**Hand-over after the customer visit: wave test rig**

The customer is a service company that maintains cranes, winches and gangways on ships and builds its own test gear. Before a job, its crews want to prove levelling controls ashore. They need a stacked pair of six-axis (Stewart) motion platforms: the lower one plays the ship, and the upper one senses the attitude of its own table and keeps it level. They want 20 a year for their depots.

- **Payload:** 30 kg on the table, bolted to M6 holes: 6, 12 and 24 of them on circles of 140, 280 and 540 mm.
- **Travel of each platform from mid height, one motion at a time:** 70 mm of surge and sway, 60 mm of heave and 12 degrees about each axis, each way. Waves have periods down to 3 s.
- **Moving it:** two people roll it through a 1.4 m door and set it firmly on an uneven floor. Parked, it is at most 1.2 m high and weighs at most 220 kg without payload.
- **Supply:** single-phase 230 V from one 32 A and one 16 A outlet, both with 30 mA trips. Rated power is 3.6 kW for everything together.
- **Control:** poses come from their computer by Ethernet.
- **Stopping:** emergency stops to ISO 13850 on both platforms and outside the fence, each stopping everything. The table must not sink when the power fails.
- **Use apart:** the upper platform must also work alone on the floor.
- **Place:** dry, dusty workshops.
- **Repair:** their own fitters must be able to change one leg with hand tools and buy bearings and seals from any dealer.
- **Cost:** they aim at a build cost of EUR 35,000 each.

Processes and suppliers are open.

The designer's answer:

## What the waves ask of twelve legs

A 12 degree sine with a 3 s period peaks at 0.21 x 2π / 3 = 0.44 rad/s. The lower leg heads lie 417 mm from the tilt centre, so they move at 183 mm/s at most. In the upper stage the 70 mm shift is the fastest case: 2π x 70 / 3 = 147 mm/s.

The upper legs move the table (16 kg), the payload (30) and half their own weight (7): 53 kg. The lower legs move the payload, everything else above them and half their own weight, about 135 kg. These masses are estimates until weighed. Level and parked, each leg carries:

- lower: 1,324 N / (6 x 0.79) = 279 N
- upper: 520 N / (6 x 0.796) = 109 N

Tilts, off-centre loads and stops add to that. Until leg forces are measured in all poses, I allow three times: 840 and 330 N.

## Layout choices

| Choice | Taken | Rejected, and why |
|---|---|---|
| Motor position | In line behind the screw | Beside the barrel, with a belt. In line costs 134 mm of lower leg, about 106 mm of height, but the stack still parks at 1,070 mm. It needs no belt and has no motor hanging out as the leg swings |
| Leg ends | Swivel shaft plus cross pin | Spherical rod ends. They usually tilt 13 to 15 degrees; a 12 degree tilt leaves at most 3 for the leg's own swing in the same motion |
| Middle deck | Two 20 mm discs, bolted and dowelled | One thick disc, which leaves the upper platform without a base of its own |
| Disc material | Aluminium | Steel is 2.9 times as heavy. The discs would go from 83 to about 240 kg, over the limit alone |
| Base | 15 mm ring with a 6 mm plate let in | One 15 mm disc: 46 kg instead of 31 |

The lower feet stand at radius 480, in pairs 104 mm apart; the heads are at 408. Above, the radii are 357 and 238. The outermost joint covers end at about 593 mm, inside the 1,200 mm base.

## Stroke, screw and motor

Tilt sets the lower stroke: at 12 degrees the legs run from about 17 to 166 mm, so I give them 180. The upper legs need about 13 to 114 mm, set by heave, and get 125. Rubber buffers lie 3 mm (above, 2 mm) past each end.

| | Lower | Upper |
|---|---|---|
| Screw | 16 x 5 | 10 x 4 |
| Speed at 3,000 rpm | 250 mm/s | 200 mm/s |
| Motor | 400 W, 1.27 N m | 100 W, 0.32 N m |
| Thrust at 90% | 1,440 N | 450 N |
| Half the motor | 720 N, short of 840 | 225 N, short of 330 |
| Brake, against level load | 1.5 against 0.22 N m | 0.35 against 0.07 N m |

Shaft power is 6 x 400 + 6 x 100 = 3.0 kW. With 750 W motors below it would be 5.1 kW, over the supply limit. The cost aim decides for rolled C7 screws rather than ground ones. Absolute encoders need no home switches.

## Carrying peak thrust through the joints

The drives can give three times rated thrust: 4,320 N below and 1,350 N above.

- **Lower cross pin, 10 mm:** 2,160 N x 9.05 mm / 97 mm³ = 201 MPa in bending, so it is hardened stainless.
- **Lower swivel shaft, at the shoulder of its 17 mm seat:** 4,320 x 39.75 / 482 = 356 MPa with the thrust square to the shaft, so it is 42CrMo4. The 0.8 mm fillet there about doubles the stress locally, so heat treatment and fatigue life have to be worked out before release.
- **Swivel bearings:** two 30203 taper rollers below and two 7001 angular contact bearings above. I estimate 8.3 kN on the front one, of 18.6 static, and 2.2 of 3.0 above. The upper reserve is thin and has to be tested.
- **Posts round the lower motor:** 4,320 / 6 / 16.6 mm² = 43 MPa in the thread relief.

A tab washer locks each swivel nut, and a brass-tipped set screw locks the lock nut on each ball screw, because the thrust varies with every wave and can reverse.

## Making 20 a year

That is 120 legs and 240 joint blocks of each size: batches for CNC machines, too few for casting tools.

| Pieces | Material | Process and what it asks |
|---|---|---|
| Discs, inner plates | 6061-T6 | Laser-cut plate, recesses milled; threads and dowel holes square to the faces |
| Joint blocks, covers, foot forks | 6061-T6 | Milled |
| Drive housings, pistons, front caps | 6061-T6 | Turned, then milled |
| Lower barrel | 6063-T6 | Drawn tube, honed |
| Upper barrel | 6063-T6 | Extruded with its corner holes and grooves, honed |
| Swivel shafts, rod plugs | 42CrMo4 | Turned, milled |
| Rods, clevises, lock rings | C45 | Rods ground and chromed; clevises milled; rings turned |
| Cross pins | 420 stainless | Turned, hardened, ground |
| Posts, tie rods, inner spacers | 303 stainless | Turned; inner spacers then ground to length |
| Rod bushes, tip guides | Phosphor bronze, acetal | Turned |
| Buffers, grommets | NBR, EPDM | Cut from sheet |
| Cabinets | DC01, mostly 1.5 mm | Laser-cut, folded or rolled, welded, powder coated |

Bought: motors, drives, screws, bearings, couplings, wipers, levelling castors, switchgear, fans with their filters and the attitude sensor.

## Two feeds, one stop circuit

The six lower drives take 6 x 2.8 = 17 A, too much for the 16 A outlet, so each stage has its own inlet, with a 25 A breaker below and a 16 A one above. Peaks of 54 A last only seconds.

One two-channel loop runs through both stop buttons and a socket for the fence. It drops both contactors and the safe torque off of all twelve drives, and the brakes fall in. A 9.5 mm link lead, tied to a rear leg, joins the two cabinets. Motor and encoder leads arch from the legs into ducts with rubber grommets. Loops at the link lead's ends and under the table give slack for the travel.

## Building it and changing a leg

1. Build the cylinders and joint blocks aside. Grind each inner spacer to the gap measured in its own block.
2. Fit castors, inner plate, cabinet and electrics to the base.
3. Hang six legs from the blue deck, lower them onto the base's dowels and screw down the foot blocks.
4. Bolt on the red deck and repeat for the upper stage.
5. Test earth and stops, then zero the sensor on a level table.

To change a leg, a fitter props up the disc above it, because five legs leave it one free motion. He then unplugs two leads, takes off two clips and draws two cross pins. The leg that carries the link lead has its ties cut first.

## Check against the brief

| Target | Verdict |
|---|---|
| 30 kg payload | Level leg load 279 of 1,440 N and 109 of 450 N; tilted and off-centre loads to be tested |
| M6 circles | Met: 6, 12 and 24 holes |
| Travel | Met by leg stroke. Clearance between legs and cabinets is estimated at 3 mm, which the tolerances of folded sheet can use up; to be worked out for all rated poses, then tested |
| 3 s waves | Speed met: 183 of 250 mm/s, 147 of 200; leg forces to be tested |
| 1.4 m door, 1.2 m height | Met: about 1,240 mm across with the castors turned outward, 1,070 mm high |
| Rolls and stands firm | Six castors with wind-down feet; to be tried on a workshop floor |
| 220 kg | Estimated 190; to be weighed |
| 230 V, 3.6 kW | 3.0 kW at the shafts, which leaves 0.6 for losses and controls; input to be measured, and if it is over, the controller must cap the drives' power. Rated drive currents fit the outlets: 17 of 32 A and 7 of 16 A. Each stage's earth leakage has yet to be worked out against its 30 mA trip |
| Ethernet | A socket on each panel leads to that stage's controller; its software is to be tested |
| Stops | The button on either platform stops everything, and so does the one outside the fence. That one sits in a box that comes with every rig, on a 10 m lead that plugs into the socket in the same loop. The gate switch and the reset need that socket too, so the box also holds the reset and has a two-channel gate switch wired to it; ISO 13850 to be assessed. It asks for a yellow ground behind each red button; the panels are white, so a yellow disc has to be added under both |
| Holds without power | Brakes exceed the level load; to be tested |
| Upper platform alone | Missed as delivered. The deck has castor holes, and a second set of castors comes with every rig. But the safety relay sits below, so the upper cabinet needs a relay and a fence socket of its own. The relay used below would stand 3 mm into the upper lid. A lower one, the room for both parts, the wiring that switches the stop loop over and the cost have to be worked out |
| Dusty workshop | Wipers on the rods; to be tested. Open fans would carry dust to the drives, so each blows in through a filter mat, and the air leaves by the slots under the drives. The mats cut the airflow, so the drives' temperature has to be tested with them in |
| Leg change, dealer parts | Standard bearings and wipers; the change is to be tried. New swivel bearings need a newly ground inner spacer, and how the depots get one has to be settled |
| EUR 35,000 | Not costed; parts and labour have to be priced before release. Rolled screws, laser-cut discs, folded cabinets and repeated leg parts serve it |

Still open: some mixes of strokes outside the rated travel would lay a leg on a cabinet, and only the controller prevents that. It needs a second, independent check of the pose, or cabinets that no leg can reach. Accepted trade-offs: nothing in the cylinder stops the rod from turning; its joints do, and the controller corrects the small stroke error. The moving legs can trap a hand, so the fence is required, and its gate needs a safety switch in the stop loop.

The stop box with its gate switch and the second set of castors come loose and are not drawn. The model that follows does not yet have the yellow discs under the stop buttons, nor the relay and the fence socket for using the upper platform alone. We will not release the rig until all of these are settled.

design.py (build123d, millimetres) builds the pieces and their assembly, and ends with product, the parts list, where each made piece names the folder of its shop programs. Its other words: bodies: what moves as one, the first standing still; joins: how the copies of a body hold; joints: a tree, each at 0 in the pose drawn; stops: copies that meet at the end of a range; loops: pins that close a linkage; couples: gears, screws, belts and cables; cables: drawn only; order: each copy with the way it comes from, and how far; show: about six seconds of the product at work; carries: the load of its use; yearly: how many are made in a year; spec: the ratings, loads, sizes and flows of such a product; drives: what moves each axis; tools: tool points with their payload. Part 1 of 4:

FILE: design.py
"""Double-deck 6DOF wave compensation platform: two Stewart platforms with in-line servo cylinders, parked."""
import math
from collections import namedtuple
from types import SimpleNamespace as Sizes

from build123d import *


# ---------------------------------------------------------------- discs
CASTOR_H = 87
BASE_D, BASE_T, BASE_OPENING, BASE_PLATE_D = 1200, 15, 880, 940
DECK_T = 20
BLUE_D, BLUE_OPENING = 834, 560
RED_D, RED_OPENING, RED_PLATE_D = 842, 590, 642
TABLE_D = 610
DISC_EDGE = 1  # chamfer on both sides of each rim
PLATE_T, PLATE_GAP, PLATE_SCREW_INSET, PLATE_SCREWS = 6, 0.5, 10, 12
RIM_R, RIM_HOLES, RIM_THREAD = 555, 24, 10
CASTORS, CASTOR_PITCH = 6, 52  # the red deck has their holes too, on the bolts' circle, for the upper stage to stand alone
DECK_BOLT_R, DECK_BOLT_STEP = 385, 30
DECK_DOWEL_BEARINGS = (15, 165)  # on the bolts' circle, between the two decks
DOWEL_PLAY, DOWEL_SLOT = 0.02, 2  # the piece that lifts off has a hole and a slot, so much wider and longer than the pin
TABLE_CIRCLES = [(70, 6), (140, 12), (270, 24)]  # radius and number of M6 holes for the payload, cut to order
LOWER_GAP, UPPER_GAP = 518, 390  # between the discs, parked
BASE_TOP = CASTOR_H + BASE_T
BLUE_Z = BASE_TOP + LOWER_GAP
RED_TOP = BLUE_Z + 2 * DECK_T
TABLE_Z = RED_TOP + UPPER_GAP
FOOT_BEARINGS = (-90, 30, 150)  # the heads lie 60 degrees to each side
PANEL_BEARING = -30
SENSOR_X, SENSOR_PITCH = 105, 48  # where the lead meets the table

# ---------------------------------------------------------------- legs
# Stations (_z) are measured along the leg from the centre of its foot joint.
FIT, CAP_FIT = 0.05, 0.08  # off a spigot; the front cap's swells when its bush goes in
SIDE_PLAY = 0.1  # each side of an eye in its fork
POST_PLAY = 0.2  # round a post's stud, which leaves its shoulder room to bear
BUSH_FLANGE = 1
BUSH_CHAMFER = 1  # at both mouths of an eye, for the radius under an ISO 3547 bush's flange
COVER_GAP = 0.5  # the cover's spigot, not its rim, bears on the bearings
PROUD = 0.6  # the screw's bearings stand above their seat for the ring to clamp them
SEAL_GAP = 0.5  # the swivel's neck in the block's front wall, filled with grease
BAND_PLAY = 0.04  # the guide band in the barrel: less than the ball nut has on its screw
COLLAR_PLAY = 0.05
NUT_SCREW, KEY_PLUG = (3, 3), (4, 4)  # thread and length: the set screw in a ball screw's lock nut; the plug in the hole for its key
KM_SLOT, KM_CHAMFER = 2, 30  # DIN 981 lock nuts: depth of the four slots; angle round the face
TAB_T, TAB_INSIDE, TAB_DISH, TAB_PLAY = 1, 1.5, 25, 0.3  # DIN 5406 tab washers: thickness, inner tab's length, outer tabs' angle, play in a slot
KEYWAY_DEPTH, KEYWAY_PAST = 2, 0.3  # in a swivel shaft, for the inner tab; its flanks run on under the bearing
GREASE_PLUG, GREASE_AHEAD = (5, 3.5, 8, 3), 20  # thread, length, head; its place ahead of the parked piston, on the barrel's underside

LOWER = Sizes(
    name="Lower", floor=BASE_TOP, ceiling=BLUE_Z, foot_r=480, head_r=408, pair=52,
    # joint block and cover
    axis_h=27, reach=37, block_w=50, block_len=66, block_edge=7, block_nose=(48, 14, 1.5), flange_w=82, flange_t=8,
    bolt=6, bolt_len=20, bolt_x=33, bolt_z=(22, 40, 58), cover_t=4, cover_screw=4, cover_screw_len=12, cover_pitch=35,
    # under the block two dowels (diameter, length, in the disc); inside it two 30203 taper roller bearings, back to back
    dowel=(6, 16, 10), dowel_x=19,
    swivel_bearing=(17, 40, 13.25), ring_widths=(12, 11), bearing_edge=1, seat_fillet=0.8, wall=2, lip=3, lip_d=37, spacer_bore=34, spacer_len=26, swivel_nut=(17, 1),
    # the shaft's end behind the bearings; lock nut KM3 (outside, face, height, slot) on a tab washer MB3 (outside, tabs)
    swivel_end=10, km_size=3, km=(28, 24, 5, 4), tab_washer=(32, 11), support_ring=(),
    # eye, pin and forks
    eye_d=26, eye_end=18, eye_w=20, neck_d=22, pin_d=10, bush_d=12, bush_flange_d=18, bush_len=9, pin_head=(14, 2), pin_clip=8,
    fork_w=40, ear_r=14, throat=22, plate_z=30, plate_t=8, clevis_nut=("ISO4035", 8), clevis_throat=34, clevis_edge=6,
    foot_swing=(60, 24), foot_tilt=(26, 27), head_swing=(60, 39), head_tilt=(27, 60),  # free degrees: upright and flat; toward the block and away
    # posts, 60 frame motor and housing
    posts=[(43 * math.cos(math.radians(a)), 43 * math.sin(math.radians(a))) for a in range(0, 360, 60)],
    post_d=8, post_thread=6, stud_len=10, post_key=(3, 3),
    motor_w=60, motor_len=126, motor_pilot=50, motor_pcd=70, motor_shaft=(14, 30), motor_screw=5, motor_screw_len=16,
    motor_flange=8, motor_relief=11, rotor=(30, 46), plug=(20, 22, 16), plug_z=(70, 118),
    housing_z=172, housing_d=98, housing_waist=(26, 36), housing_top_d=86, housing_seam=(38, 1.1, 0.5), barrel_z=237, spigot_len=13,
    # coupling, screw and its two 7201
    chamber_d=42, coupling=(32, 28), coupling_z=187.5, journal_d=10, clamp_screw=(11, 3.5), access=8,
    screw_bearing=(12, 32, 10), bearing_z=224, shoulder=(27.5, 3), ring_thread=36, ring_relief=2,
    screw_d=16, lead=5, nut=12, collar=(), screw_flats=(13, 8), tip=(8, 8), tip_clip=6, ball_nut=(32.5, 30), nose=(26, 1.5, 12),
    # the screw's lock nut (flats, height), its round face, and its set screw (from the face; angle, on the leg's inner side)
    screw_nut=(19, 8), nut_face=(17, 2), nut_screw_z=5.5, key_angle=-60,
    # piston and rod; the controller's stroke ends an overrun short of each buffer
    stroke=180, overrun=3, buffer=(48, 29, 3), piston_d=49, piston_len=58, piston_flats=(46, 12), band=(1.5, 15), band_gap=12, piston_screw=(5, 6, 25),
    rod_d=28, rod_bore=20, rod_thread=26, rod_end_z=522, plug_thread=(22, 1.5, 16), plug_collar=5, plug_flats=24, stud=(16, 1.5), stud_end_z=551,
    # barrel and front cap
    barrel_d=60, bore=50, register=51, cap_z=510, cap_t=10, cap_d=86, gland_d=36, bush_press=0.06, wiper_t=5, cap_lip=2,
    ties=[(36.5 * math.cos(math.radians(a)), 36.5 * math.sin(math.radians(a))) for a in range(30, 390, 60)], tie=6, tie_out=5.5, tie_thread=14,
    # 400 W at 3000 rpm
    watts=400, torque=1.27, brake=1.5, motor_grams=(1250, 350), cable_d=(7.5, 5),
    # motor's and encoder's lead: height in the duct; two points of its arch (out, across, up) and the radius at which it drops; where it turns in the cabinet
    duct_z=(15, 27), loops=([(389, 57, 113), (405, 31, 101), 462], [(410, 52, 78), (421, 35, 80), 452]), turn_rs=(205, 207),
)
UPPER = Sizes(
    name="Upper", floor=RED_TOP, ceiling=TABLE_Z, foot_r=357, head_r=238, pair=28,
    # joint block and cover
    axis_h=18, reach=20, block_w=34, block_len=37, block_edge=3, block_nose=(33, 5, 1.5), flange_w=54, flange_t=5,
    bolt=4, bolt_len=12, bolt_x=22, bolt_z=(11, 31), cover_t=3, cover_screw=3, cover_screw_len=10, cover_pitch=25,
    # under the block two dowels; inside it two sealed 7001 angular contact bearings, back to back
    dowel=(4, 10, 6), dowel_x=13,
    swivel_bearing=(12, 28, 8), ring_widths=(8, 8), bearing_edge=0.3, seat_fillet=0.2, wall=0, lip=2, lip_d=24, spacer_bore=24, spacer_len=12, swivel_nut=(10, 0.75),
    # lock nut KM0 on a tab washer MB0, and under that a DIN 988 ring (outside, thickness) that covers the bearing's face
    swivel_end=7, km_size=0, km=(18, 13.5, 4, 3), tab_washer=(21, 9), support_ring=(16, 1.2),
    # eye, pin and forks
    eye_d=18, eye_end=13, eye_w=12, neck_d=15, pin_d=6, bush_d=8, bush_flange_d=12, bush_len=4, pin_head=(9, 1.5), pin_clip=5,
    fork_w=24, ear_r=8, throat=16, plate_z=22, plate_t=6, clevis_nut=("ISO4032", 6.8), clevis_throat=17, clevis_edge=3,
    foot_swing=(60, 29), foot_tilt=(36, 32), head_swing=(60, 44), head_tilt=(30, 60),
    # posts, 40 frame motor and housing
    posts=[(x, y) for x in (-24, 24) for y in (-11, 11)], post_d=6, post_thread=4, stud_len=8, post_key=(2, 2),
    motor_w=40, motor_len=116, motor_pilot=30, motor_pcd=46, motor_shaft=(8, 25), motor_screw=4, motor_screw_len=12,
    motor_flange=5, motor_relief=8, rotor=(20, 28), plug=(14, 14, 12), plug_z=(56, 96),
    housing_z=152, housing_l=56, housing_w=42, housing_waist=(18, 30), housing_edge=1.5, housing_flutes=(10, 14, 4, 1.5), plate_corner=8, barrel_z=205, spigot_len=7,
    # coupling, screw and its two 708
    chamber_d=24, coupling=(20, 19), coupling_z=166, journal_d=6, clamp_screw=(6.5, 2.5), access=6,
    screw_bearing=(8, 22, 7), bearing_z=192, shoulder=(19.5, 3), ring_thread=24, ring_relief=1.6,
    screw_d=10, lead=4, nut=8, collar=(12, 3), screw_flats=(8, 6), tip=(5, 5), tip_clip=4, ball_nut=(21, 25), nose=(18, 1, 8),
    screw_nut=(14, 6.5), nut_face=(13, 1.5), nut_screw_z=4, key_angle=-90,
    # piston and rod
    stroke=125, overrun=2, buffer=(27, 17, 2), piston_d=27.2, piston_len=44, piston_flats=(24, 8), band=(1.5, 9.7), band_gap=6, piston_screw=(3, 3, 20),
    rod_d=16, rod_bore=11, rod_thread=15, rod_end_z=405, plug_thread=(12, 1, 10), plug_collar=4, plug_flats=14, stud=(8, 1), stud_end_z=426,
    # extruded barrel and front cap
    barrel_w=36, barrel_edge=2.5, barrel_groove=(6, 2.5, 1.2), bore=28, register=29, cap_z=397, cap_t=6, gland_d=22, bush_press=0.05, wiper_t=3.5, cap_lip=1.5,
    ties=[(x, y) for x in (-13, 13) for y in (-13, 13)], tie=4, tie_out=4.5, tie_thread=10,
    # 100 W at 3000 rpm
    watts=100, torque=0.32, brake=0.35, motor_grams=(520, 110), cable_d=(6.5, 4),
    duct_z=(17, 8), loops=([(287, 36, 87), (292, 24, 81), 310], [(307, 25, 54), (315, 15, 46), 321]), turn_rs=(204, 230),
)
MOTOR_RPM, SCREW_EFFICIENCY, OVERLOAD = 3000, 0.9, 3
RING_SLOT = (3, 2)  # in the lock ring and the ball nut, for a face spanner
MOTOR_RIBS = 6  # grooves in each free side of the encoder's cap

# ---------------------------------------------------------------- cabinets (x points to the panel, z = 0 on the disc)
SHEET, BEND_R, SEAM = 1.5, 1.5, 0.15
HEX_LONG, HEX_SHORT, HEX_H = 255, 299, 166  # from the centre to the long and the short walls; height
LID_INSET, LID_SLOPE, LID_HOLE, LIP_LEN, KNOB_INSET = 80, 29, 40, 26, 14
DUCT_BEARINGS = (60, 180, 300)
LOWER_DUCT = (38, 38, HEX_SHORT, 412)  # width, height, from, to
DUCT_HOLE = (4, 14)  # in each side of a lower duct, for a cable tie: diameter, distance from the mouth
SIDE_DUCT, REAR_DUCT = (26, 24, 238, 280), (26, 24, 160, 280)
BOX_REAR, BOX_HALF, BOX_SIDE_END, BOX_CORNER, BOX_FRONT = -165, 220, 165, (225, 145), 260
BOX_H, BOX_LOW, SLOPE_X, LID_SPLIT, FLOOR_RIM = 140, 106, 112, 92, 24
APRON_SCREW = (BOX_FRONT + FLOOR_RIM / 2, 0)  # in the floor's rim, before the panel
HOOD_L, HOOD_W, HOOD_H, HOOD_LAND = 176, 384, 56, 4
LUG, LUG_HOLE = (22, 20, 4), 13.5
SIDE_KNOBS_X = (-105, 50, 102)
SIDE_HOLES = [(-137, 60), (-137, 115), (-22, 62), (-4, 62), (105, 60), (105, 110)]  # for cable ties
RECESS_X, RECESS_W, RECESS_H = 218, 260, 88
PANEL, PANEL_SCREWS = (252, 80, 2), [(u, v) for u in (-120, 0, 120) for v in (-34, 34)]
PANEL_Z = {"Lower": 72, "Upper": 52}
PANEL_ROW, PANEL_OPENING = -4, (236, 46)
NETWORK_U, START_U, STOP_U, SERVICE_U, INLET_U = -100, -65, -28, 22, 98
BUTTON_HOLE, INLET_HOLE, INLET_PITCH, SERVICE_HOLE = 22.3, 20.3, 32, (19.6, 11)
BEZEL_U, BEZEL, BEZEL_PITCH = 35, (54, 28), (72, 12)  # round the service socket
LEGEND_V = 25
GLAND_Z = 40
DATA_PLATES = {"title": (58, 298), "maker": (33, 112), "rating": (56, 88), "slope": (44, 300), "serial": (36, 88), "legend": (30, 9)}
BASE_DATA, LID_DATA = {"title": 311, "maker": 361, "rating": 410}, {"serial": 186, "maker": 221}  # their places along x
DATA_T, RIVET_D, RIVET_HOLE, RIVET_INSET = 1, 2.5, 2.7, 4
# electrics
RACK_X, RACK_W, RACK_H, RACK_FOOT, RACK_T = -80, 330, 178, 26, 2.5
DRIVE, DRIVE_PITCH, DRIVE_Z, DRIVE_TAB = (130, 40, 160), 52, 12, 12
DRIVE_YS = [(k - 2.5) * DRIVE_PITCH for k in range(6)]
DRIVE_SCREW_ZS = (DRIVE_Z + DRIVE_TAB / 2 - 1, DRIVE_Z + DRIVE[2] - DRIVE_TAB / 2 + 1)
RACK_SCREWS = [(RACK_X - 16, y) for y in (-150, -90, 90, 150)]
RAIL_X, RAIL_LEN, RAIL_H = 155, 380, 7.5
RAIL_SCREWS = [(RAIL_X, side * (RAIL_LEN / 2 - 8)) for side in (-1, 1)]
EARTH_STUD, EARTH_STUD_AT = (5, 16), {"Lower": (234, 99), "Upper": (209, 99)}  # thread and length; in the floor behind the inlet
EARTH_D, EARTH_LUG, EARTH_WASHER_T = 4, (16, 1, 5.6), {4: 0.5, 5: 0.6}  # a 4 mm2 core; its ring terminal's length, thickness and barrel; washers by thread
BOND_STUD, BOND_U = (5.5, 0.8, 10), 57  # welded inside each lid and panel: its flange and length; its place on the panel
PLATE_BOND, RING_BOND_BEARING, RING_BOND_R = (197, -70), -30, {"Lower": 480, "Upper": 320}  # the ends of the earth strap under each fixed disc
LID_BONDS = {"Lower lid": (160, 60), "Hood": (70, 165), "Front lid": (195, 70)}
FLOOR_SCREWS = [(x, side * y) for x, y in ((-114, 130), (30, 200), (207, 128)) for side in (-1, 1)]
GROMMET_T, GROMMET_BACK = 4, 8  # in the mouth of each duct
VENT = (90, 8)
# On the rail: piece, width, length, height, place along it. Nothing stands behind the two buttons and the network socket.
SHARED_MODULES = {"link": ("Link terminals", 22.5, 60, 55, 163), "terminals": ("Terminal block", 62, 50, 42, -143)}
MODULES = {"Lower": {"relay": ("Safety relay", 22.5, 90, 100, 138), "breaker": ("Lower circuit breaker", 36, 82, 70, 107),
                     "filter": ("Lower mains filter", 56, 90, 70, 59), "contactor": ("Lower contactor", 45, 85, 92, 7), **SHARED_MODULES},
           "Upper": {"breaker": ("Upper circuit breaker", 36, 82, 70, 132), "filter": ("Upper mains filter", 45, 85, 60, 61),
                     "contactor": ("Upper contactor", 45, 58, 57, 14), **SHARED_MODULES}}
BUTTON_NECK, BUTTON_BACK, CONTACT_BLOCK = (18, 12, 28), 50, (30, 40, 36)  # behind the panel's face: diameter, from, to; the block's end; its size
SUPPLY, SUPPLY_AT, SUPPLY_LEDGE = (129, 97, 30), {"Lower": (0, 98), "Upper": (-136, 78)}, (14, 18)  # the 24 V supply, on the rear wall: along it, up
SUPPLY_SCREWS = [(-39, 0), (39, 0)]
RESISTORS, RESISTOR_TAB = {"Lower": (60, 140, 30), "Upper": (40, 140, 20)}, (14, 2)  # the braking resistors, on the cabinets' floors
RESISTOR_AT = {"Lower": (-185, -92), "Upper": (-140, -122)}
RESISTOR_SCREWS = {name: [(x, y + side * (RESISTORS[name][1] - RESISTOR_TAB[0]) / 2) for side in (-1, 1)] for name, (x, y) in RESISTOR_AT.items()}
# The link lead joins the two stop circuits and the two controllers. It leaves the lower cabinet beside the fan, is tied to a rear leg and enters the deck from below.
LINK_D, LINK_THREAD, LINK_U, SAFETY_U, DECK_GLAND = 9.5, (16, 1.5), 120, -120, (-118, 203)
LINK_LEG, LINK_ROD, LINK_TIE_ZS, CABLE_TIE = 4, 0, (300, 380, 460), (4.8, 1.2)
FAN, FAN_T, FAN_PITCH, FAN_Z = 80, 25, 71.5, 76
FAN_FILTER = (2, 10)  # outside the wall: thickness under the fan's screws, height over the mat
BOARD, BOARD_HOLES, BOARD_Z, STANDOFF = (140, 90, 1.6), [(x, y) for x in (-65, 65) for y in (-40, 40)], 80, 10
BOARD_PLUGS = {"supply": (52, 34), "panel": (60, 8), "network": (58, -22), "bus": (-58, -22), "service": (-60, 6), "sensor": (-60, 25),
               "link": (-32, -35), "contactor": (8, 38), "fan": (-14, 38)}
DRIVE_PLUGS = {"motor": (36, 20), "encoder": (58, 35), "mains": (84, 20), "logic": (108, 20), "bus": (130, 28), "dc": (152, 14)}  # height, reach from the drive

PITCH = {3: 0.5, 4: 0.7, 5: 0.8, 6: 1, 8: 1.25, 10: 1.5}
CLEARANCE = {3: 3.4, 4: 4.5, 5: 5.5, 6: 6.6, 8: 9}
NUT_FLATS = {3: 5.5, 4: 7, 5: 8, 6: 10, 8: 13, 10: 16, 12: 18, 16: 24, 22: 26}
NUT_H = {3: 2.4, 4: 3.2, 5: 4.7, 6: 5.2}
LOCK_NUT_H = {4: 5}
THIN_NUT_H = {12: 6, 16: 8, 22: 3}
CLIP = {4: (9, 0.7), 5: (11, 0.7), 6: (12, 0.7), 8: (16, 1)}  # DIN 6799 by groove: outside, thickness
CLIP_GROOVE = {0.7: 0.8, 1: 1.1}
CLINCH = {3: (4.2, 6.3, 1.5), 4: (5.4, 7.9, 2)}  # self-clinching nuts: hole, body, height
STANDOFF_HOLE = 4.2
UP, DOWN = (Align.CENTER, Align.CENTER, Align.MIN), (Align.CENTER, Align.CENTER, Align.MAX)


# ================================================================ geometry
def polar(bearing, r, t=0.0, z=0.0):
    """The point r out along a bearing and t to its left."""
    return Vector(r, t, z).rotate(Axis.Z, bearing)


def circle_of(r, count, first=0):
    return [tuple(polar(first + 360 * k / count, r))[:2] for k in range(count)]


def square_of(pitch):
    return [(x * pitch / 2, y * pitch / 2) for x, y in ((1, 1), (-1, 1), (-1, -1), (1, -1))]


def relief_d(d, pitch):
    return round(d - 1.4 * pitch, 1)


def relief_w(pitch):
    return {0.7: 1.3, 0.75: 1.5, 1: 2, 1.5: 2.5}[pitch]


def frame(origin, x_dir, z_dir):
    return Plane(origin, x_dir=x_dir, z_dir=z_dir).location


class End:
    """One universal joint: a radial swivel in a block and a cross pin. fork points from its centre into the leg."""

    def __init__(self, centre, axis, up, fork, to_partner):
        self.centre, self.axis, self.up, self.fork = centre, axis, up, fork
        across = axis.cross(fork).normalized()
        self.across = across
        self.pin_way = across if across.dot(to_partner) > 0 else -across
        self.block = frame(centre, up.cross(axis), axis)
        self.swivel = frame(centre, across, axis)
        self.pin = frame(centre, fork.cross(self.pin_way), self.pin_way)


class Leg:
    def __init__(self, s, bearing, side):
        self.bearing, self.side = bearing, side
        top = bearing + 60 * side
        foot = polar(bearing, s.foot_r, side * s.pair, s.floor + s.axis_h)
        head = polar(top, s.head_r, -side * s.pair, s.ceiling - s.axis_h)
        self.length, self.way = (head - foot).length, (head - foot).normalized()
        self.foot = End(foot, polar(bearing, 1), Vector(0, 0, 1), self.way, polar(bearing, 0, -side))
        self.head = End(head, polar(top, -1), Vector(0, 0, -1), -self.way, polar(top, 0, side))
        self.cylinder = frame(foot, self.foot.across, self.way)
        self.rod = frame(foot, self.head.across, self.way)


for s in (LOWER, UPPER):
    s.legs = [Leg(s, bearing, side) for bearing in FOOT_BEARINGS for side in (-1, 1)]
    s.ends = [end for leg in s.legs for end in (leg.foot, leg.head)]
    s.length = s.legs[0].length
    s.gap = s.eye_w + 2 * (BUSH_FLANGE + SIDE_PLAY)
    s.seat_z, s.seat_len = s.reach + s.wall + s.lip, 2 * s.ring_widths[1] + s.spacer_len  # of the swivel's outer rings, from the joint's centre
    s.neck_z = s.seat_z + s.ring_widths[1] - s.swivel_bearing[2]
    s.swivel_nut_z = s.neck_z + 2 * s.swivel_bearing[2] + s.spacer_len
    s.tab_z = s.swivel_nut_z + (s.support_ring[1] if s.support_ring else 0)
    s.cover_z = s.reach + s.block_len + COVER_GAP
    s.cover_spigot = s.cover_z - s.seat_z - s.seat_len
    s.block_screws = [(x, z) for x in (-s.bolt_x, s.bolt_x) for z in s.bolt_z]
    s.block_dowels = [(x, sum(s.bolt_z) / len(s.bolt_z)) for x in (-s.dowel_x, s.dowel_x)]
    s.housing_len = s.barrel_z - s.housing_z
    s.access_x, s.access_z = s.clamp_screw[0], s.coupling_z + s.coupling[1] - s.clamp_screw[1]
    s.key_r, s.key_z = (s.housing_top_d if s is LOWER else s.housing_w) / 2, s.bearing_z - s.nut_screw_z
    s.ring_z = s.bearing_z + 2 * s.screw_bearing[2]
    s.buffer_z = s.barrel_z + s.spigot_len
    s.piston_z = s.buffer_z + s.buffer[2] + s.overrun
    s.nut_z = s.piston_z + 0.5
    s.piston_top = s.piston_z + s.piston_len
    s.rod_z = s.nut_z + s.ball_nut[1] + s.nose[2] + relief_w(s.nose[1])
    s.tip_z = s.rod_z + s.stroke + s.overrun
    s.gland_z = s.piston_top + s.stroke + s.overrun + s.buffer[2]
    s.grease_z = s.piston_top + GREASE_AHEAD
    s.barrel_skin = s.barrel_d / 2 if s is LOWER else s.barrel_w / 2
    s.cap_top = s.cap_z + s.cap_t
    s.wiper_z = s.cap_top - s.cap_lip - s.wiper_t
    s.clevis_z = s.rod_end_z + s.plug_collar + s.clevis_nut[1]
    s.post_z = s.plate_z + s.plate_t
    s.tie_z = s.barrel_z - 2 * s.tie
    s.motor_holes = circle_of(s.motor_pcd / 2, 4, 45)
    s.thrust = round(s.torque * 2000 * math.pi * SCREW_EFFICIENCY / s.lead, -1)
    s.cabinet = Pos(0, 0, s.floor) * Rot(0, 0, PANEL_BEARING)


def under_blocks(s, ends, points):
    return [tuple((end.block * Pos(x, 0, s.reach + z)).position)[:2] for end in ends for x, z in points]


def block_holes(s, ends):
    """Where the screws of these joint blocks meet their disc."""
    return under_blocks(s, ends, s.block_screws)


def block_dowels(s, ends):
    return under_blocks(s, ends, s.block_dowels)


def in_cabinet(points):
    return [tuple(polar(PANEL_BEARING, x, y))[:2] for x, y in points]


def castor_holes(r):
    return [tuple(polar(360 * k / CASTORS, r + x, y))[:2] for k in range(CASTORS) for x, y in square_of(CASTOR_PITCH)]


CASTOR_PLACES = [Rot(0, 0, 360 * k / CASTORS) * Pos(RIM_R, 0, 0) * Rot(0, 0, 90) for k in range(CASTORS)]
CASTOR_HOLES, DECK_CASTOR_HOLES = castor_holes(RIM_R), castor_holes(DECK_BOLT_R)
DECK_BOLTS = [tuple(polar(a, DECK_BOLT_R))[:2] for a in range(-150, 210, DECK_BOLT_STEP) if a not in FOOT_BEARINGS]
DECK_DOWELS = [tuple(polar(a, DECK_BOLT_R))[:2] for a in DECK_DOWEL_BEARINGS]
SENSOR_HOLES = in_cabinet([(SENSOR_X + side * SENSOR_PITCH / 2, 0) for side in (-1, 1)])
CABINET_SCREWS = RACK_SCREWS + RAIL_SCREWS + FLOOR_SCREWS
VENTS = [(RACK_X + DRIVE[0] / 2, y) for y in DRIVE_YS]


def ring_bond(s):
    return tuple(polar(PANEL_BEARING + RING_BOND_BEARING, RING_BOND_R[s.name]))[:2]


def rivet_holes(kind, x=0):
    """Of a data plate whose middle lies at x."""
    half_x, half_y = (size / 2 - RIVET_INSET for size in DATA_PLATES[kind])
    return [(x + u, v) for u in (-half_x, half_x) for v in ((-half_y, 0, half_y) if kind == "title" else (-half_y, half_y))]


BASE_RIVETS, LID_RIVETS = ([p for kind, x in plates.items() for p in rivet_holes(kind, x)] for plates in (BASE_DATA, LID_DATA))


def plate_screws(plate_d):
    return circle_of(plate_d / 2 - PLATE_SCREW_INSET, PLATE_SCREWS)


# ================================================================ features
def hole(d, depth):
    """Down from each of the builder's locations."""
    Cylinder(d / 2, depth, align=DOWN, mode=Mode.SUBTRACT)


def drilled_depth(d, depth):
    return depth + 3 * PITCH[d]


def tapped(d, depth):
    """A blind thread, with the tap drill three pitches deeper."""
    hole(d, depth)
    hole(d - PITCH[d], drilled_depth(d, depth))


REAM_STOCK, REAM_RUN_OUT = 0.2, 1


def reamed(d, depth):
    """A blind hole, with the drill a little deeper than the reamer."""
    hole(d, depth)
    hole(round(d) - REAM_STOCK, depth + REAM_RUN_OUT)


def dowel_sizes(dowel):
    """Depth of the hole that a dowel is pressed into; width and depth of the hole that slips over it."""
    d, length, inside = dowel
    return inside + 0.5, d + DOWEL_PLAY, length - inside + 1


def dowel_slot(dowel):
    with BuildSketch() as slot:
        SlotCenterToCenter(DOWEL_SLOT, dowel_sizes(dowel)[1])
    return slot.sketch


def dowel_holes(dowel, places):
    with Locations(*places):
        reamed(dowel[0], dowel_sizes(dowel)[0])


def dowel_sockets(dowel, round_place, slot_place):
    """A hole that locates and a slot, in line with it along x, that clocks."""
    _, width, depth = dowel_sizes(dowel)
    with Locations(round_place):
        reamed(width, depth)
        lead_in(width)
    extrude(slot_place * dowel_slot(dowel), depth, dir=-Plane(slot_place).z_dir, mode=Mode.SUBTRACT)


def flats(across, start, end):
    """Two flats, square to x, for a spanner."""
    with Locations(*[(side * across, 0, start) for side in (-1, 1)]):
        Box(across, 2 * across, end - start, align=UP, mode=Mode.SUBTRACT)


def socket(across, top, depth):
    with BuildSketch(Plane.XY.offset(top)) as key:
        RegularPolygon(across / 2, 6, major_radius=False)
    extrude(key.sketch, -depth, mode=Mode.SUBTRACT)


def sunk_d(d):
    return 2.24 * d


def countersunk(d, depth):
    hole(CLEARANCE[d], depth)
    Cone(d / 2, sunk_d(d) / 2, (sunk_d(d) - d) / 2, align=DOWN, mode=Mode.SUBTRACT)


def lead_in(d, size=0.4):
    Cone(d / 2, d / 2 + size, size, align=DOWN, mode=Mode.SUBTRACT)


def on_top(points, z):
    return [Pos(x, y, z) for x, y in points]


def from_below(points, z=0):
    return [Pos(x, y, z) * Rot(180, 0, 0) for x, y in points]


def from_side(angle, r, z):
    """At this radius and height, looking away from Z."""
    return Rot(0, 0, angle) * Pos(r, 0, z) * Rot(0, 90, 0)


Step = namedtuple("Step", "d to edge", defaults=(0.3,))  # a turned diameter (or a taper's two) up to the height "to"


def is_groove(steps, k, sign):
    """A narrow recess between two steps. sign: 1 outside, -1 in a bore."""
    if not 0 < k < len(steps) - 1 or any(isinstance(step.d, tuple) for step in steps[k - 1:k + 2]):
        return False
    return all(sign * (steps[j].d - steps[k].d) > 0 for j in (k - 1, k + 1))


def contour(steps, start, sign):
    """The points (r, z) of a turned outline, with a chamfer on each proud corner but those of grooves."""
    ends = [step.d if isinstance(step.d, tuple) else (step.d, step.d) for step in steps]
    points, z = [], start
    for k, step in enumerate(steps):
        for j, height, way, d in ((k - 1, z, 1, ends[k][0]), (k + 1, step.to, -1, ends[k][1])):
            inner = 0 <= j < len(steps)
            rise = sign * (d - ends[j][way > 0]) / 2 if inner else math.inf
            edge = min(step.edge, rise) if rise > 0 and not (inner and is_groove(steps, j, sign)) else 0
            corner = [(d / 2 - sign * edge, height), (d / 2, height + way * edge)] if edge else [(d / 2, height)]
            points += corner[::way]
        z = step.to
    return [p for k, p in enumerate(points) if k == 0 or math.dist(p, points[k - 1]) > 1e-6]


Turned = namedtuple("Turned", "outside inside start", defaults=((), 0))


def half_section(shape):
    """The sketch that is revolved about Z."""
    outer = contour(shape.outside, shape.start, 1)
    inner = contour(shape.inside, shape.start, -1) if shape.inside else [(0, shape.start), (0, outer[-1][1])]
    with BuildSketch(Plane.XZ) as section:
        Polygon(*outer, *inner[::-1], align=None)
    return section.sketch


def revolved(shape):
    with BuildPart() as piece:
        revolve(half_section(shape), Axis.Z)
    return piece.part


def tube(outside, inside, length, edge=0):
    return revolved(Turned([Step(outside, length, edge)], [Step(inside, length, edge)]))


def octagon(w, edge):
    h = w / 2
    return [(h, edge - h), (h, h - edge), (h - edge, h), (edge - h, h), (-h, h - edge), (-h, edge - h), (edge - h, -h), (h - edge, -h)]


# A sheet piece is a flat leaf with flanges; a flange has its bend at "at", reaches out "toward", and carries a leaf of its own.
Leaf = namedtuple("Leaf", "sketch flanges", defaults=((),))
Flange = namedtuple("Flange", "at toward width angle leaf")


def hinge_of(flange):
    return Pos(*flange.at) * Rot(0, 0, flange.toward - 90)


def fold(leaf, t=SHEET, r=BEND_R, place=Location()):
    """Adds a leaf, its bends and its flanges to the part that is being built."""
    extrude(place * leaf.sketch, t, dir=Plane(place).z_dir)
    for flange in leaf.flanges:
        root = place * hinge_of(flange)
        centre = t + r if flange.angle > 0 else -r
        axis = Axis((root * Pos(0, 0, centre)).position, Plane(root).x_dir * math.copysign(1, flange.angle))
        edge = Face.make_rect(flange.width, t, Plane.XZ).moved(root * Pos(0, 0, t / 2))
        revolve(edge, axis, abs(flange.angle))
        fold(flange.leaf, t, r, root * Pos(0, 0, centre) * Rot(flange.angle, 0, 0) * Pos(0, 0, -centre))


def folded(leaf, t=SHEET, r=BEND_R):
    with BuildPart() as piece:
        fold(leaf, t, r)
    return piece.part


def setback(angle, radius=BEND_R + SHEET):
    return radius * math.tan(math.radians(abs(angle) / 2))


def strip(width, length, tip=None):
    """A flange's leaf: from the bend at y = 0 out to length, tapering to tip."""
    with BuildSketch() as leaf:
        Polygon((-width / 2, 0), (width / 2, 0), ((tip or width) / 2, length), (-(tip or width) / 2, length), align=None)
    return leaf.sketch


# ================================================================ discs
BLIND = {6: 14, 4: 10}  # thread depth in a deck


def disc(d, t, opening=0):
    """Adds a plate with a chamfered rim to the part that is being built."""
    revolve(half_section(Turned([Step(d, t, DISC_EDGE)], [Step(opening, t, 0)] if opening else ())), Axis.Z)


def make_base_ring():
    with BuildPart() as ring:
        disc(BASE_D, BASE_T, BASE_OPENING)
        with Locations((0, 0, BASE_T)):
            hole(BASE_PLATE_D, PLATE_T)
        with Locations(*on_top(circle_of(RIM_R, RIM_HOLES), BASE_T)):
            hole(RIM_THREAD, BASE_T)
        with Locations(*on_top(CASTOR_HOLES + block_holes(LOWER, LOWER.ends[::2]), BASE_T)):
            hole(LOWER.bolt, BASE_T)
        with Locations(*on_top(plate_screws(BASE_PLATE_D), BASE_T)):
            hole(4, BASE_T)
        with Locations(*from_below([ring_bond(LOWER)])):
            tapped(4, BLIND[4])
        dowel_holes(LOWER.dowel, on_top(block_dowels(LOWER, LOWER.ends[::2]), BASE_T))
    return ring.part


def inner_plate_blank(d):
    with BuildSketch() as blank:
        Circle(d / 2 - PLATE_GAP)
        with Locations(*in_cabinet(VENTS)):
            SlotOverall(*VENT, rotation=PANEL_BEARING, mode=Mode.SUBTRACT)  # the fan's air leaves here, past the drives
    return blank.sketch


def inner_plate(d, threads, holes):
    """threads, holes: those that only this plate has, as places in the cabinet by diameter."""
    with BuildPart() as plate:
        extrude(inner_plate_blank(d), PLATE_T)
        with Locations(*on_top(plate_screws(d), PLATE_T)):
            countersunk(4, PLATE_T)
        for size, points in [(4, CABINET_SCREWS), (CLEARANCE[4], [PLATE_BOND]), *threads, *holes]:
            with Locations(*on_top(in_cabinet(points), PLATE_T)):
                hole(size, PLATE_T)
    return plate.part


BASE_PLATE = (BASE_PLATE_D, [(4, RESISTOR_SCREWS["Lower"])], [(RIVET_HOLE, BASE_RIVETS)])
DECK_PLATE = (RED_PLATE_D, [(4, [*RESISTOR_SCREWS["Upper"], APRON_SCREW]), (LINK_THREAD[0], [DECK_GLAND])], [])


def make_base_plate():
    return inner_plate(*BASE_PLATE)


def make_deck_plate():
    return inner_plate(*DECK_PLATE)


def make_blue_deck():
    with BuildPart() as ring:
        disc(BLUE_D, DECK_T, BLUE_OPENING)
        with Locations(*from_below(block_holes(LOWER, LOWER.ends[1::2]))):
            tapped(LOWER.bolt, BLIND[LOWER.bolt])
        with Locations(*from_below(DECK_BOLTS)):
            hole(6, DECK_T)
        with Locations(*from_below([ring_bond(UPPER)])):
            tapped(4, BLIND[4])
        dowel_holes(LOWER.dowel, from_below(block_dowels(LOWER, LOWER.ends[1::2])) + on_top(DECK_DOWELS, DECK_T))
    return ring.part


def make_red_deck():
    with BuildPart() as ring:
        disc(RED_D, DECK_T, RED_OPENING)
        with Locations((0, 0, DECK_T)):
            hole(RED_PLATE_D, PLATE_T)
        with Locations(*on_top(block_holes(UPPER, UPPER.ends[::2]), DECK_T)):
            tapped(UPPER.bolt, BLIND[UPPER.bolt])
        with Locations(*on_top(plate_screws(RED_PLATE_D), DECK_T - PLATE_T)):
            tapped(4, 8)
        with Locations(*on_top(DECK_BOLTS, DECK_T)):
            hole(CLEARANCE[6], DECK_T)
        with Locations(*on_top(DECK_CASTOR_HOLES, DECK_T)):
            hole(6, DECK_T)
        dowel_holes(UPPER.dowel, on_top(block_dowels(UPPER, UPPER.ends[::2]), DECK_T))
        dowel_sockets(LOWER.dowel, *from_below(DECK_DOWELS))
    return ring.part


TABLE_HOLES = [p for r, count in TABLE_CIRCLES for p in circle_of(r, count)]


def make_table():
    with BuildPart() as table:
        disc(TABLE_D, DECK_T)
        with Locations(*from_below(block_holes(UPPER, UPPER.ends[1::2]) + SENSOR_HOLES)):
            tapped(UPPER.bolt, BLIND[UPPER.bolt])
        with Locations(*on_top(TABLE_HOLES, DECK_T)):
            hole(6, DECK_T)
        dowel_holes(UPPER.dowel, from_below(block_dowels(UPPER, UPPER.ends[1::2])))
    return table.part


# ================================================================ end joints
def joint_block(s):
    """Along z from the face that looks at the joint; it stands on y = -axis_h. The fork swings round its nose."""
    half, foot, step = s.block_w / 2, -s.axis_h, s.flange_t - s.axis_h
    side = [(s.flange_w / 2, foot), (s.flange_w / 2, step), (half, step), (half, half - s.block_edge), (half - s.block_edge, half)]
    nose_d, nose_len, nose_edge = s.block_nose
    with BuildPart() as block:
        Cylinder(nose_d / 2, nose_len, align=UP)
        chamfer(block.edges().group_by(Axis.Z)[0], nose_edge)
        with BuildSketch(Plane.XY.offset(nose_len)):
            Polygon(*side, *[(-x, y) for x, y in side[::-1]], align=None)
        extrude(amount=s.block_len - nose_len)
        with Locations((0, 0, s.block_len)):
            hole(s.neck_d + SEAL_GAP, s.block_len)
            hole(s.lip_d, s.block_len - s.wall)
            hole(s.swivel_bearing[1], s.block_len - s.wall - s.lip)
            lead_in(s.swivel_bearing[1])
        with Locations(*on_top(square_of(s.cover_pitch), s.block_len)):
            tapped(s.cover_screw, s.cover_screw_len - s.cover_t + 1)
        with Locations(*[Pos(x, step, z) * Rot(-90, 0, 0) for x, z in s.block_screws]):
            hole(CLEARANCE[s.bolt], s.flange_t)
        dowel_sockets(s.dowel, *[Pos(x, foot, z) * Rot(90, 0, 0) for x, z in s.block_dowels])
    return block.part


def block_cover(s):
    """The plate stands on z = 0, the spigot hangs below."""
    with BuildPart() as cover:
        with BuildSketch():
            Polygon(*octagon(s.block_w, s.block_edge), align=None)
        extrude(amount=s.cover_t)
        Cylinder((s.swivel_bearing[1] - 2 * FIT) / 2, s.cover_spigot, align=DOWN)
        chamfer(cover.edges().group_by(Axis.Z)[0], 0.4)
        hole(s.lip_d, s.cover_spigot)
        with Locations(*on_top(square_of(s.cover_pitch), s.cover_t)):
            countersunk(s.cover_screw, s.cover_t)
    return cover.part


def spacer_shape(s):
    """Bears on the outer rings' back faces; below, its bore is the 30203's abutment Da, and the lip's and the cover's its Db."""
    return Turned([Step(s.swivel_bearing[1] - 0.2, s.spacer_len)], [Step(s.spacer_bore, s.spacer_len)])


def inner_spacer_shape(s):
    """Takes the swivel nut's force from one inner ring to the other. It is drawn for bearings of nominal width; each is turned long
    and ground to the gap measured in its own block, less the preload: 28.5 to 29.2 between normal-class 30203."""
    length = s.swivel_nut_z - s.neck_z - 2 * s.ring_widths[0]
    return Turned([Step(s.neck_d, length, 0.2)], [Step(s.swivel_bearing[0] + 0.1, length, 0.2)])


def swivel_shape(s):
    """From the centre of the joint into the block."""
    (d, pitch), seat_end = s.swivel_nut, s.swivel_nut_z - 2.5
    return Turned([Step(s.eye_d, s.eye_end, s.eye_d / 6), Step(s.neck_d, s.neck_z), Step(s.swivel_bearing[0], seat_end, 0.4),
                   Step(relief_d(d, pitch), seat_end + relief_w(pitch)), Step(d, s.swivel_nut_z + s.swivel_end, 0.7 * pitch)], start=-s.eye_d / 2)


def tab_keyway(s):
    """Takes the inner tab of a DIN 5406 washer, and is open at the shaft's end; x runs along the shaft."""
    start, end, width = s.swivel_nut_z - KEYWAY_PAST, s.swivel_nut_z + s.swivel_end, s.km[3]
    with BuildSketch() as keyway:
        with Locations(((start + end) / 2, 0)):
            SlotCenterToCenter(end - start, width)
    return keyway.sketch


def swivel_shaft(s):
    """Its flats run on to the block, for the fork's ears to pass."""
    shape = swivel_shape(s)
    with BuildPart() as shaft:
        revolve(half_section(shape), Axis.Z)
        rounds = shaft.edges().filter_by(GeomType.CIRCLE)
        fillet(rounds.filter_by_position(Axis.Z, s.neck_z - 0.01, s.neck_z + 0.01).sort_by(SortBy.RADIUS)[0], s.seat_fillet)
        flats(s.eye_w, shape.start, s.reach)
        mouths = [Rot(0, angle, 0) * Pos(0, 0, s.eye_w / 2) for angle in (90, -90)]
        with Locations(mouths[0]):
            hole(s.bush_d, s.eye_w)
        with Locations(*mouths):
            lead_in(s.bush_d, BUSH_CHAMFER)
        crest = Plane((s.swivel_nut[0] / 2, 0, 0), x_dir=(0, 0, 1), z_dir=(1, 0, 0))
        extrude(crest * tab_keyway(s), KEYWAY_DEPTH, both=True, mode=Mode.SUBTRACT)
    return shaft.part


def pin_shape(s):
    """From its head toward the clip; z = 0 is under the head, where a relief lets the wheel run out."""
    groove = s.fork_w + 0.2
    groove_end = groove + CLIP_GROOVE[CLIP[s.pin_clip][1]]
    d = s.pin_d - 0.03
    return Turned([Step(s.pin_head[0], 0, 0.4), Step(s.pin_d - 0.6, 0.8), Step(d, groove), Step(s.pin_clip, groove_end), Step(d, groove_end + 2, 0.4)], start=-s.pin_head[1])


def ears(s, back):
    """The two ears of a fork round the pin on X, reaching to z = back."""
    with BuildSketch(Plane.YZ) as side:
        Circle(s.ear_r)
        with Locations((0, back / 2)):
            Rectangle(2 * s.ear_r, abs(back))
    extrude(side.sketch, s.fork_w / 2, both=True)


def pin_bore(s):
    with Locations(Pos(s.fork_w / 2, 0, 0) * Rot(0, 90, 0)):
        hole(s.pin_d, s.fork_w)
        lead_in(s.pin_d, 0.3)


def foot_fork(s):
    with BuildPart() as fork:
        ears(s, s.plate_z)
        with Locations((0, 0, s.throat)):
            Box(s.gap, 3 * s.ear_r, s.throat + 2 * s.ear_r, align=DOWN, mode=Mode.SUBTRACT)
        pin_bore(s)
        with BuildSketch(Plane.XY.offset(s.plate_z)):
            if s is LOWER:
                Circle(s.housing_d / 2)
            else:
                RectangleRounded(s.housing_l + 4, s.housing_w, s.plate_corner)
        extrude(amount=s.plate_t)
        with Locations(*on_top(s.posts, s.post_z)):
            hole(s.post_thread + POST_PLAY, s.plate_t)
    return fork.part


def clevis_len(s):
    return s.length - s.clevis_z


def clevis(s):
    """Round the head's pin; its thread looks down at the rod."""
    with BuildPart() as fork:
        ears(s, -clevis_len(s))
        chamfer(fork.edges().filter_by(Axis.Y).group_by(Axis.Z)[0], s.clevis_edge)
        with Locations((0, 0, -s.clevis_throat)):
            Box(s.gap, 3 * s.ear_r, s.clevis_throat + 2 * s.ear_r, align=UP, mode=Mode.SUBTRACT)
            hole(s.stud[0], clevis_len(s))
        pin_bore(s)
    return fork.part


# ================================================================ cylinders
def post_shape(s):
    """From its lower shoulder."""
    d, pitch, top = s.post_thread, PITCH[s.post_thread], s.housing_z - s.post_z
    return Turned([Step(d, -relief_w(pitch), 0.6 * pitch), Step(relief_d(d, pitch), 0), Step(s.post_d, top, 0.2),
                   Step(relief_d(d, pitch), top + relief_w(pitch)), Step(d, top + s.stud_len, 0.6 * pitch)], start=-s.plate_t - d - 2)


def post(s):
    """A key in its lower end screws it into the housing."""
    shape, (key, depth) = post_shape(s), s.post_key
    with BuildPart() as piece:
        revolve(half_section(shape), Axis.Z)
        with Locations(*from_below([(0, 0)], shape.start)):
            hole(key, depth + 1)
        socket(key, shape.start + depth, depth)
    return piece.part


def housing_bore(s):
    """From the motor's face: pilot, coupling chamber, shoulder, bearing seat, relief and the ring's thread."""
    seat, seat_end = s.bearing_z - s.housing_z, s.ring_z - s.housing_z - PROUD
    return [Step(s.motor_pilot, 4, 0.4), Step(s.chamber_d, seat - s.shoulder[1]), Step(s.shoulder[0], seat), Step(s.screw_bearing[1], seat_end),
            Step(s.ring_thread + 0.4, seat_end + s.ring_relief), Step(s.ring_thread, s.housing_len + s.spigot_len, 0.3)]


def housing_shape(s):
    spigot = Step(s.register - FIT, s.housing_len + s.spigot_len, 0.5)
    if s is UPPER:
        return Turned([Step(2 * s.housing_l, s.housing_len, 0), spigot], housing_bore(s))
    seam, width, depth = s.housing_seam
    return Turned([Step(s.housing_d, s.housing_waist[0], 1), Step((s.housing_d, s.housing_top_d), s.housing_waist[1]), Step(s.housing_top_d, seam),
                   Step(s.housing_top_d - 2 * depth, seam + width), Step(s.housing_top_d, s.housing_len, 1), spigot], housing_bore(s))


def housing_flutes():
    """Two in each narrow side of the upper housing: x runs along the leg, from the middle of that side."""
    pitch, length, width, _ = UPPER.housing_flutes
    with BuildSketch() as flutes:
        with GridLocations(0, pitch, 1, 2):
            SlotOverall(length, width)
    return flutes.sketch


def upper_housing_side():
    """Seen along Y: it widens toward the posts."""
    s = UPPER
    side = [(s.housing_l / 2, 0), (s.housing_l / 2, s.housing_waist[0]), (s.housing_w / 2, s.housing_waist[1]), (s.housing_w / 2, s.housing_len)]
    with BuildSketch() as outline:
        Polygon(*side, *[(-x, z) for x, z in side[::-1]], align=None)
        fillet([v for v in outline.vertices() if 0 < v.Y < s.housing_len], 8)
    return outline.sketch


def tie_depth(s):
    return 2 * s.tie + 1


def access_y(s, x):
    """The housing's outside at the height of the access hole."""
    return math.sqrt((s.housing_top_d / 2) ** 2 - x ** 2) if s is LOWER else s.housing_w / 2

def housing(s):
    with BuildPart() as body:
        if s is UPPER:
            extrude(Plane.XZ * upper_housing_side(), s.housing_w / 2, both=True)
            sides = body.faces().filter_by(Axis.Y)
            chamfer([e for f in sides for e in f.edges() if 0.1 < e.center().Z < s.housing_len - 0.1], s.housing_edge)
            with Locations((0, 0, s.housing_len)):
                Cylinder(s.register / 2, s.spigot_len, align=UP)
            for way in (-1, 1):
                side = Plane((way * s.housing_l / 2, 0, s.housing_waist[0] / 2), x_dir=(0, 0, 1), z_dir=(way, 0, 0))
                extrude(side * housing_flutes(), s.housing_flutes[-1], dir=(-way, 0, 0), mode=Mode.SUBTRACT)
        revolve(half_section(housing_shape(s)), Axis.Z, mode=Mode.INTERSECT if s is UPPER else Mode.ADD)
        with Locations(*from_below(s.motor_holes)):
            tapped(s.motor_screw, s.motor_screw_len - s.motor_flange + 1)
        with Locations(*from_below(s.posts)):
            tapped(s.post_thread, s.stud_len + 1)
        with Locations(*on_top(s.ties, s.housing_len)):
            tapped(s.tie, tie_depth(s))
        with Locations(Pos(s.access_x, 0, s.access_z - s.housing_z) * Rot(90, 0, 0)):
            hole(s.access, s.motor_w)  # in line with the coupling's clamp screw, for its key; the breather plugs it
        with Locations(from_side(s.key_angle, s.key_r, s.key_z - s.housing_z)):
            hole(KEY_PLUG[0] - PITCH[KEY_PLUG[0]], s.key_r)  # in line with the lock nut's set screw, which passes it on its key
            hole(KEY_PLUG[0], KEY_PLUG[1] + 1)
    return body.part


def ring_shape(s):
    length = s.buffer_z - s.ring_z
    return Turned([Step(s.ring_thread, length, 0.7)], [Step(s.shoulder[0] - 0.5, length)])


def bearing_ring(s):
    """Clamps the outer rings of the screw's bearings."""
    with BuildPart() as ring:
        revolve(half_section(ring_shape(s)), Axis.Z)
        with Locations((0, 0, s.buffer_z - s.ring_z)):
            Box(2 * s.ring_thread, *RING_SLOT, align=DOWN, mode=Mode.SUBTRACT)
    return ring.part


def band_seat(s):
    """Diameter and start of the guide band's groove."""
    return s.bore - 2 * s.band[0], 4


def piston_shape(s):
    """Its skirt covers the ball nut, whose nose screws in from below; the rod screws in from above."""
    (d, start), (nose, _, nose_len) = band_seat(s), s.nose
    skirt = s.nut_z - s.piston_z + s.ball_nut[1]
    return Turned([Step(s.piston_d, start, 0.5), Step(d, start + s.band[1] + 0.2), Step(s.piston_d, s.piston_len, 0.5)],
                  [Step(s.ball_nut[0] + 0.3, skirt), Step(nose, skirt + nose_len, 0), Step(nose + 0.4, s.rod_z - s.piston_z), Step(s.rod_thread, s.piston_len, 0)])


def piston(s):
    d, _, z = s.piston_screw
    with BuildPart() as piece:
        revolve(half_section(piston_shape(s)), Axis.Z)
        with Locations(Pos(0, 0, z) * Rot(90, 0, 0)):
            hole(d, s.piston_d)  # for the set screw that locks the ball nut
        flats(s.piston_flats[0], s.piston_len - s.piston_flats[1], s.piston_len)
    return piece.part


def rod_shape(s):
    d, pitch, (plug, plug_pitch, plug_len) = s.rod_thread, s.nose[1], s.plug_thread
    shoulder, length = s.piston_top - s.rod_z, s.rod_end_z - s.rod_z
    thread = length - plug_len - 1
    bore = [Step(s.rod_bore, thread - 3 * plug_pitch, 0)] if plug - plug_pitch > s.rod_bore else []
    return Turned([Step(d, shoulder - relief_w(pitch), 0.6 * pitch), Step(relief_d(d, pitch), shoulder), Step(s.rod_d - 0.08, length, 0.4)],
                  [*bore, Step(plug - plug_pitch, thread, 0), Step(plug, length, 0.2)])


def plug_shape(s):
    """From the rod's end."""
    (d, pitch, length), (stud, stud_pitch) = s.plug_thread, s.stud
    return Turned([Step(d, -relief_w(pitch), 0.7 * pitch), Step(relief_d(d, pitch), 0), Step(s.rod_d - 0.2, s.plug_collar, 0.4),
                   Step(relief_d(stud, stud_pitch), s.plug_collar + relief_w(stud_pitch)), Step(stud, s.stud_end_z - s.rod_end_z, 0.7 * stud_pitch)], start=-length)


def rod_plug(s):
    """Spanners on its flats and the piston's tighten both ends of the rod; the clevis and its nut seat on its collar."""
    with BuildPart() as plug:
        revolve(half_section(plug_shape(s)), Axis.Z)
        flats(s.plug_flats, 0, s.plug_collar)
    return plug.part


def collar_shape():
    """Gives the thin upper screw a full shoulder for its bearings."""
    d, length = UPPER.collar
    return Turned([Step(d, length, 0.2)], [Step(UPPER.screw_bearing[0] + COLLAR_PLAY, length, 0.2)])


def tip_guide_shape(s):
    """Steadies the screw's free end in the rod."""
    return Turned([Step(s.rod_bore - 0.4, s.tip[1] - 0.2, 0.5)], [Step(s.tip[0] + 0.1, s.tip[1] - 0.2, 0.2)])


def buffer_blank(s):
    with BuildSketch() as blank:
        Circle(s.buffer[0] / 2)
        Circle(s.buffer[1] / 2, mode=Mode.SUBTRACT)
    return blank.sketch


def buffer(s):
    with BuildPart() as ring:
        extrude(buffer_blank(s), s.buffer[2])
    return ring.part


def barrel_shape(s):
    """The guide band runs in its bore, which is honed to H7."""
    length = s.cap_z - s.barrel_z
    bore = [Step(s.register, s.spigot_len + 0.5, 0.3), Step(s.bore, length - (s.cap_z - s.gland_z) - 0.5, 0.5), Step(s.register, length, 0.3)]
    return Turned([Step(s.barrel_d, length, 0.4) if s is LOWER else Step(2 * s.barrel_w, length, 0)], bore)


def barrel_outline():
    """The upper barrel's extruded section: a square with broken corners and two grooves in each face."""
    half, edge, (place, width, depth) = UPPER.barrel_w / 2, UPPER.barrel_edge, UPPER.barrel_groove
    face = [(half, edge - half)]
    for y in (-place, place):
        face += [(half, y - width / 2), (half - depth, y - width / 4), (half - depth, y + width / 4), (half, y + width / 2)]
    face.append((half, half - edge))
    return [tuple(polar(a, x, y))[:2] for a in range(0, 360, 90) for x, y in face]


def grease_port(s):
    """With the rod drawn in a nozzle greases it and its bush from here; with the rod run out, the screw."""
    with Locations(Pos(0, 0, s.grease_z - s.barrel_z) * Rot(0, -90, 0)):
        hole(GREASE_PLUG[0], s.bore)


def make_lower_barrel():
    with BuildPart() as barrel:
        revolve(half_section(barrel_shape(LOWER)), Axis.Z)
        grease_port(LOWER)
    return barrel.part


def make_upper_barrel():
    with BuildPart() as barrel:
        with BuildSketch():
            Polygon(*barrel_outline(), align=None)
            with Locations(*UPPER.ties):
                Circle(CLEARANCE[UPPER.tie] / 2, mode=Mode.SUBTRACT)
        extrude(amount=UPPER.cap_z - UPPER.barrel_z)
        revolve(half_section(barrel_shape(UPPER)), Axis.Z, mode=Mode.INTERSECT)
        grease_port(UPPER)
    return barrel.part


def tie_rod_shape(s):
    """From its end in the housing. The upper ones run in the barrel's corners."""
    return Turned([Step(s.tie, s.cap_top + s.tie_out - s.tie_z, 0.6 * PITCH[s.tie])])


def cap_shape(s):
    """z = 0 is on the barrel's end. The bush and, behind a lip, the wiper lie in one bore."""
    return Turned([Step(s.register - CAP_FIT, 0, 0.5), Step(s.cap_d, s.cap_t, 1) if s is LOWER else Step(2 * s.barrel_w, s.cap_t, 0)],
                  [Step(s.gland_d, s.cap_t - s.cap_lip, 0.4), Step(s.rod_d + 2, s.cap_t, 0.3 if s is LOWER else 0)], start=s.gland_z - s.cap_z)


def front_cap(s):
    with BuildPart() as cap:
        revolve(half_section(cap_shape(s)), Axis.Z)
        if s is UPPER:
            with BuildSketch():
                Polygon(*octagon(s.barrel_w, s.barrel_edge), align=None)
            extrude(amount=s.barrel_w, both=True, mode=Mode.INTERSECT)
        with Locations(*on_top(s.ties, s.cap_t)):
            hole(CLEARANCE[s.tie], s.cap_t)
    return cap.part


def rod_bush_shape(s):
    length = s.wiper_z - s.gland_z
    return Turned([Step(s.gland_d + s.bush_press, length, 0.5)], [Step(s.rod_d + 0.05, length, 0.5)])  # the bore closes in when it is pressed


def make_lower_joint_block(): return joint_block(LOWER)
def make_upper_joint_block(): return joint_block(UPPER)
def make_lower_block_cover(): return block_cover(LOWER)
def make_upper_block_cover(): return block_cover(UPPER)
def make_lower_bearing_spacer(): return revolved(spacer_shape(LOWER))
def make_upper_bearing_spacer(): return revolved(spacer_shape(UPPER))
def make_lower_inner_spacer(): return revolved(inner_spacer_shape(LOWER))
def make_upper_inner_spacer(): return revolved(inner_spacer_shape(UPPER))
def make_lower_swivel_shaft(): return swivel_shaft(LOWER)
def make_upper_swivel_shaft(): return swivel_shaft(UPPER)
def make_lower_cross_pin(): return revolved(pin_shape(LOWER))
def make_upper_cross_pin(): return revolved(pin_shape(UPPER))
def make_lower_foot_fork(): return foot_fork(LOWER)
def make_upper_foot_fork(): return foot_fork(UPPER)
def make_lower_clevis(): return clevis(LOWER)
def make_upper_clevis(): return clevis(UPPER)
def make_lower_post(): return post(LOWER)
def make_upper_post(): return post(UPPER)
def make_lower_drive_housing(): return housing(LOWER)
def make_upper_drive_housing(): return housing(UPPER)
def make_lower_lock_ring(): return bearing_ring(LOWER)
def make_upper_lock_ring(): return bearing_ring(UPPER)
def make_lower_piston(): return piston(LOWER)
def make_upper_piston(): return piston(UPPER)
def make_lower_rod(): return revolved(rod_shape(LOWER))
def make_upper_rod(): return revolved(rod_shape(UPPER))
def make_lower_rod_plug(): return rod_plug(LOWER)
def make_upper_rod_plug(): return rod_plug(UPPER)
def make_lower_tip_guide(): return revolved(tip_guide_shape(LOWER))
def make_upper_tip_guide(): return revolved(tip_guide_shape(UPPER))
def make_lower_buffer(): return buffer(LOWER)
def make_upper_buffer(): return buffer(UPPER)
def make_upper_screw_collar(): return revolved(collar_shape())
def make_lower_tie_rod(): return revolved(tie_rod_shape(LOWER))
def make_upper_tie_rod(): return revolved(tie_rod_shape(UPPER))
def make_lower_front_cap(): return front_cap(LOWER)
def make_upper_front_cap(): return front_cap(UPPER)
def make_lower_rod_bush(): return revolved(rod_bush_shape(LOWER))
def make_upper_rod_bush(): return revolved(rod_bush_shape(UPPER))


# ================================================================ cabinets
def floor_holes(s, *more_screws):
    with Locations(*CABINET_SCREWS, PLATE_BOND, *RESISTOR_SCREWS[s.name], *more_screws):
        Circle(CLEARANCE[4] / 2 + 0.25, mode=Mode.SUBTRACT)
    with Locations(*VENTS):
        SlotOverall(*VENT, mode=Mode.SUBTRACT)
    with Locations(EARTH_STUD_AT[s.name]):
        Circle(EARTH_STUD[0] / 2, mode=Mode.SUBTRACT)


def supply_holes(s, floor):
    """In the rear wall, seen from inside; floor: the height at which that wall's leaf begins."""
    u, z = SUPPLY_AT[s.name]
    with Locations(*[(-u - x, z + y - floor) for x, y in SUPPLY_SCREWS]):
        Circle(CLEARANCE[3] / 2, mode=Mode.SUBTRACT)


def fan_holes(x, y):
    """Grille and screw holes of the cooling fan."""
    for k in range(-3, 4):
        with Locations((x + 10 * k, y)):
            SlotOverall(round(2 * math.sqrt(37 ** 2 - (10 * k) ** 2)), 6, rotation=90, mode=Mode.SUBTRACT)
    with Locations(*[(x + u, y + v) for u, v in square_of(FAN_PITCH)]):
        Circle(CLEARANCE[4] / 2, mode=Mode.SUBTRACT)


def panel_holes(y, flip=1):
    """The opening and the holes of six clinch nuts behind a control panel whose centre is at y."""
    with Locations((0, y + flip * PANEL_ROW)):
        RectangleRounded(*PANEL_OPENING, 3, mode=Mode.SUBTRACT)
    with Locations(*[(u, y + v) for u, v in PANEL_SCREWS]):
        Circle(CLINCH[3][0] / 2, mode=Mode.SUBTRACT)


def apothem(bearing, inset=0):
    return (HEX_SHORT if bearing in DUCT_BEARINGS else HEX_LONG) - inset


def side_len(bearing, inset=0):
    """Of the six-sided cabinet's wall that faces this way."""
    return 2 * (2 * apothem((bearing + 60) % 360, inset) - apothem(bearing, inset)) / math.sqrt(3)


def hexagon(inset):
    return [tuple(polar(a, apothem(a, inset), side_len(a, inset) / 2))[:2] for a in range(0, 360, 60)]
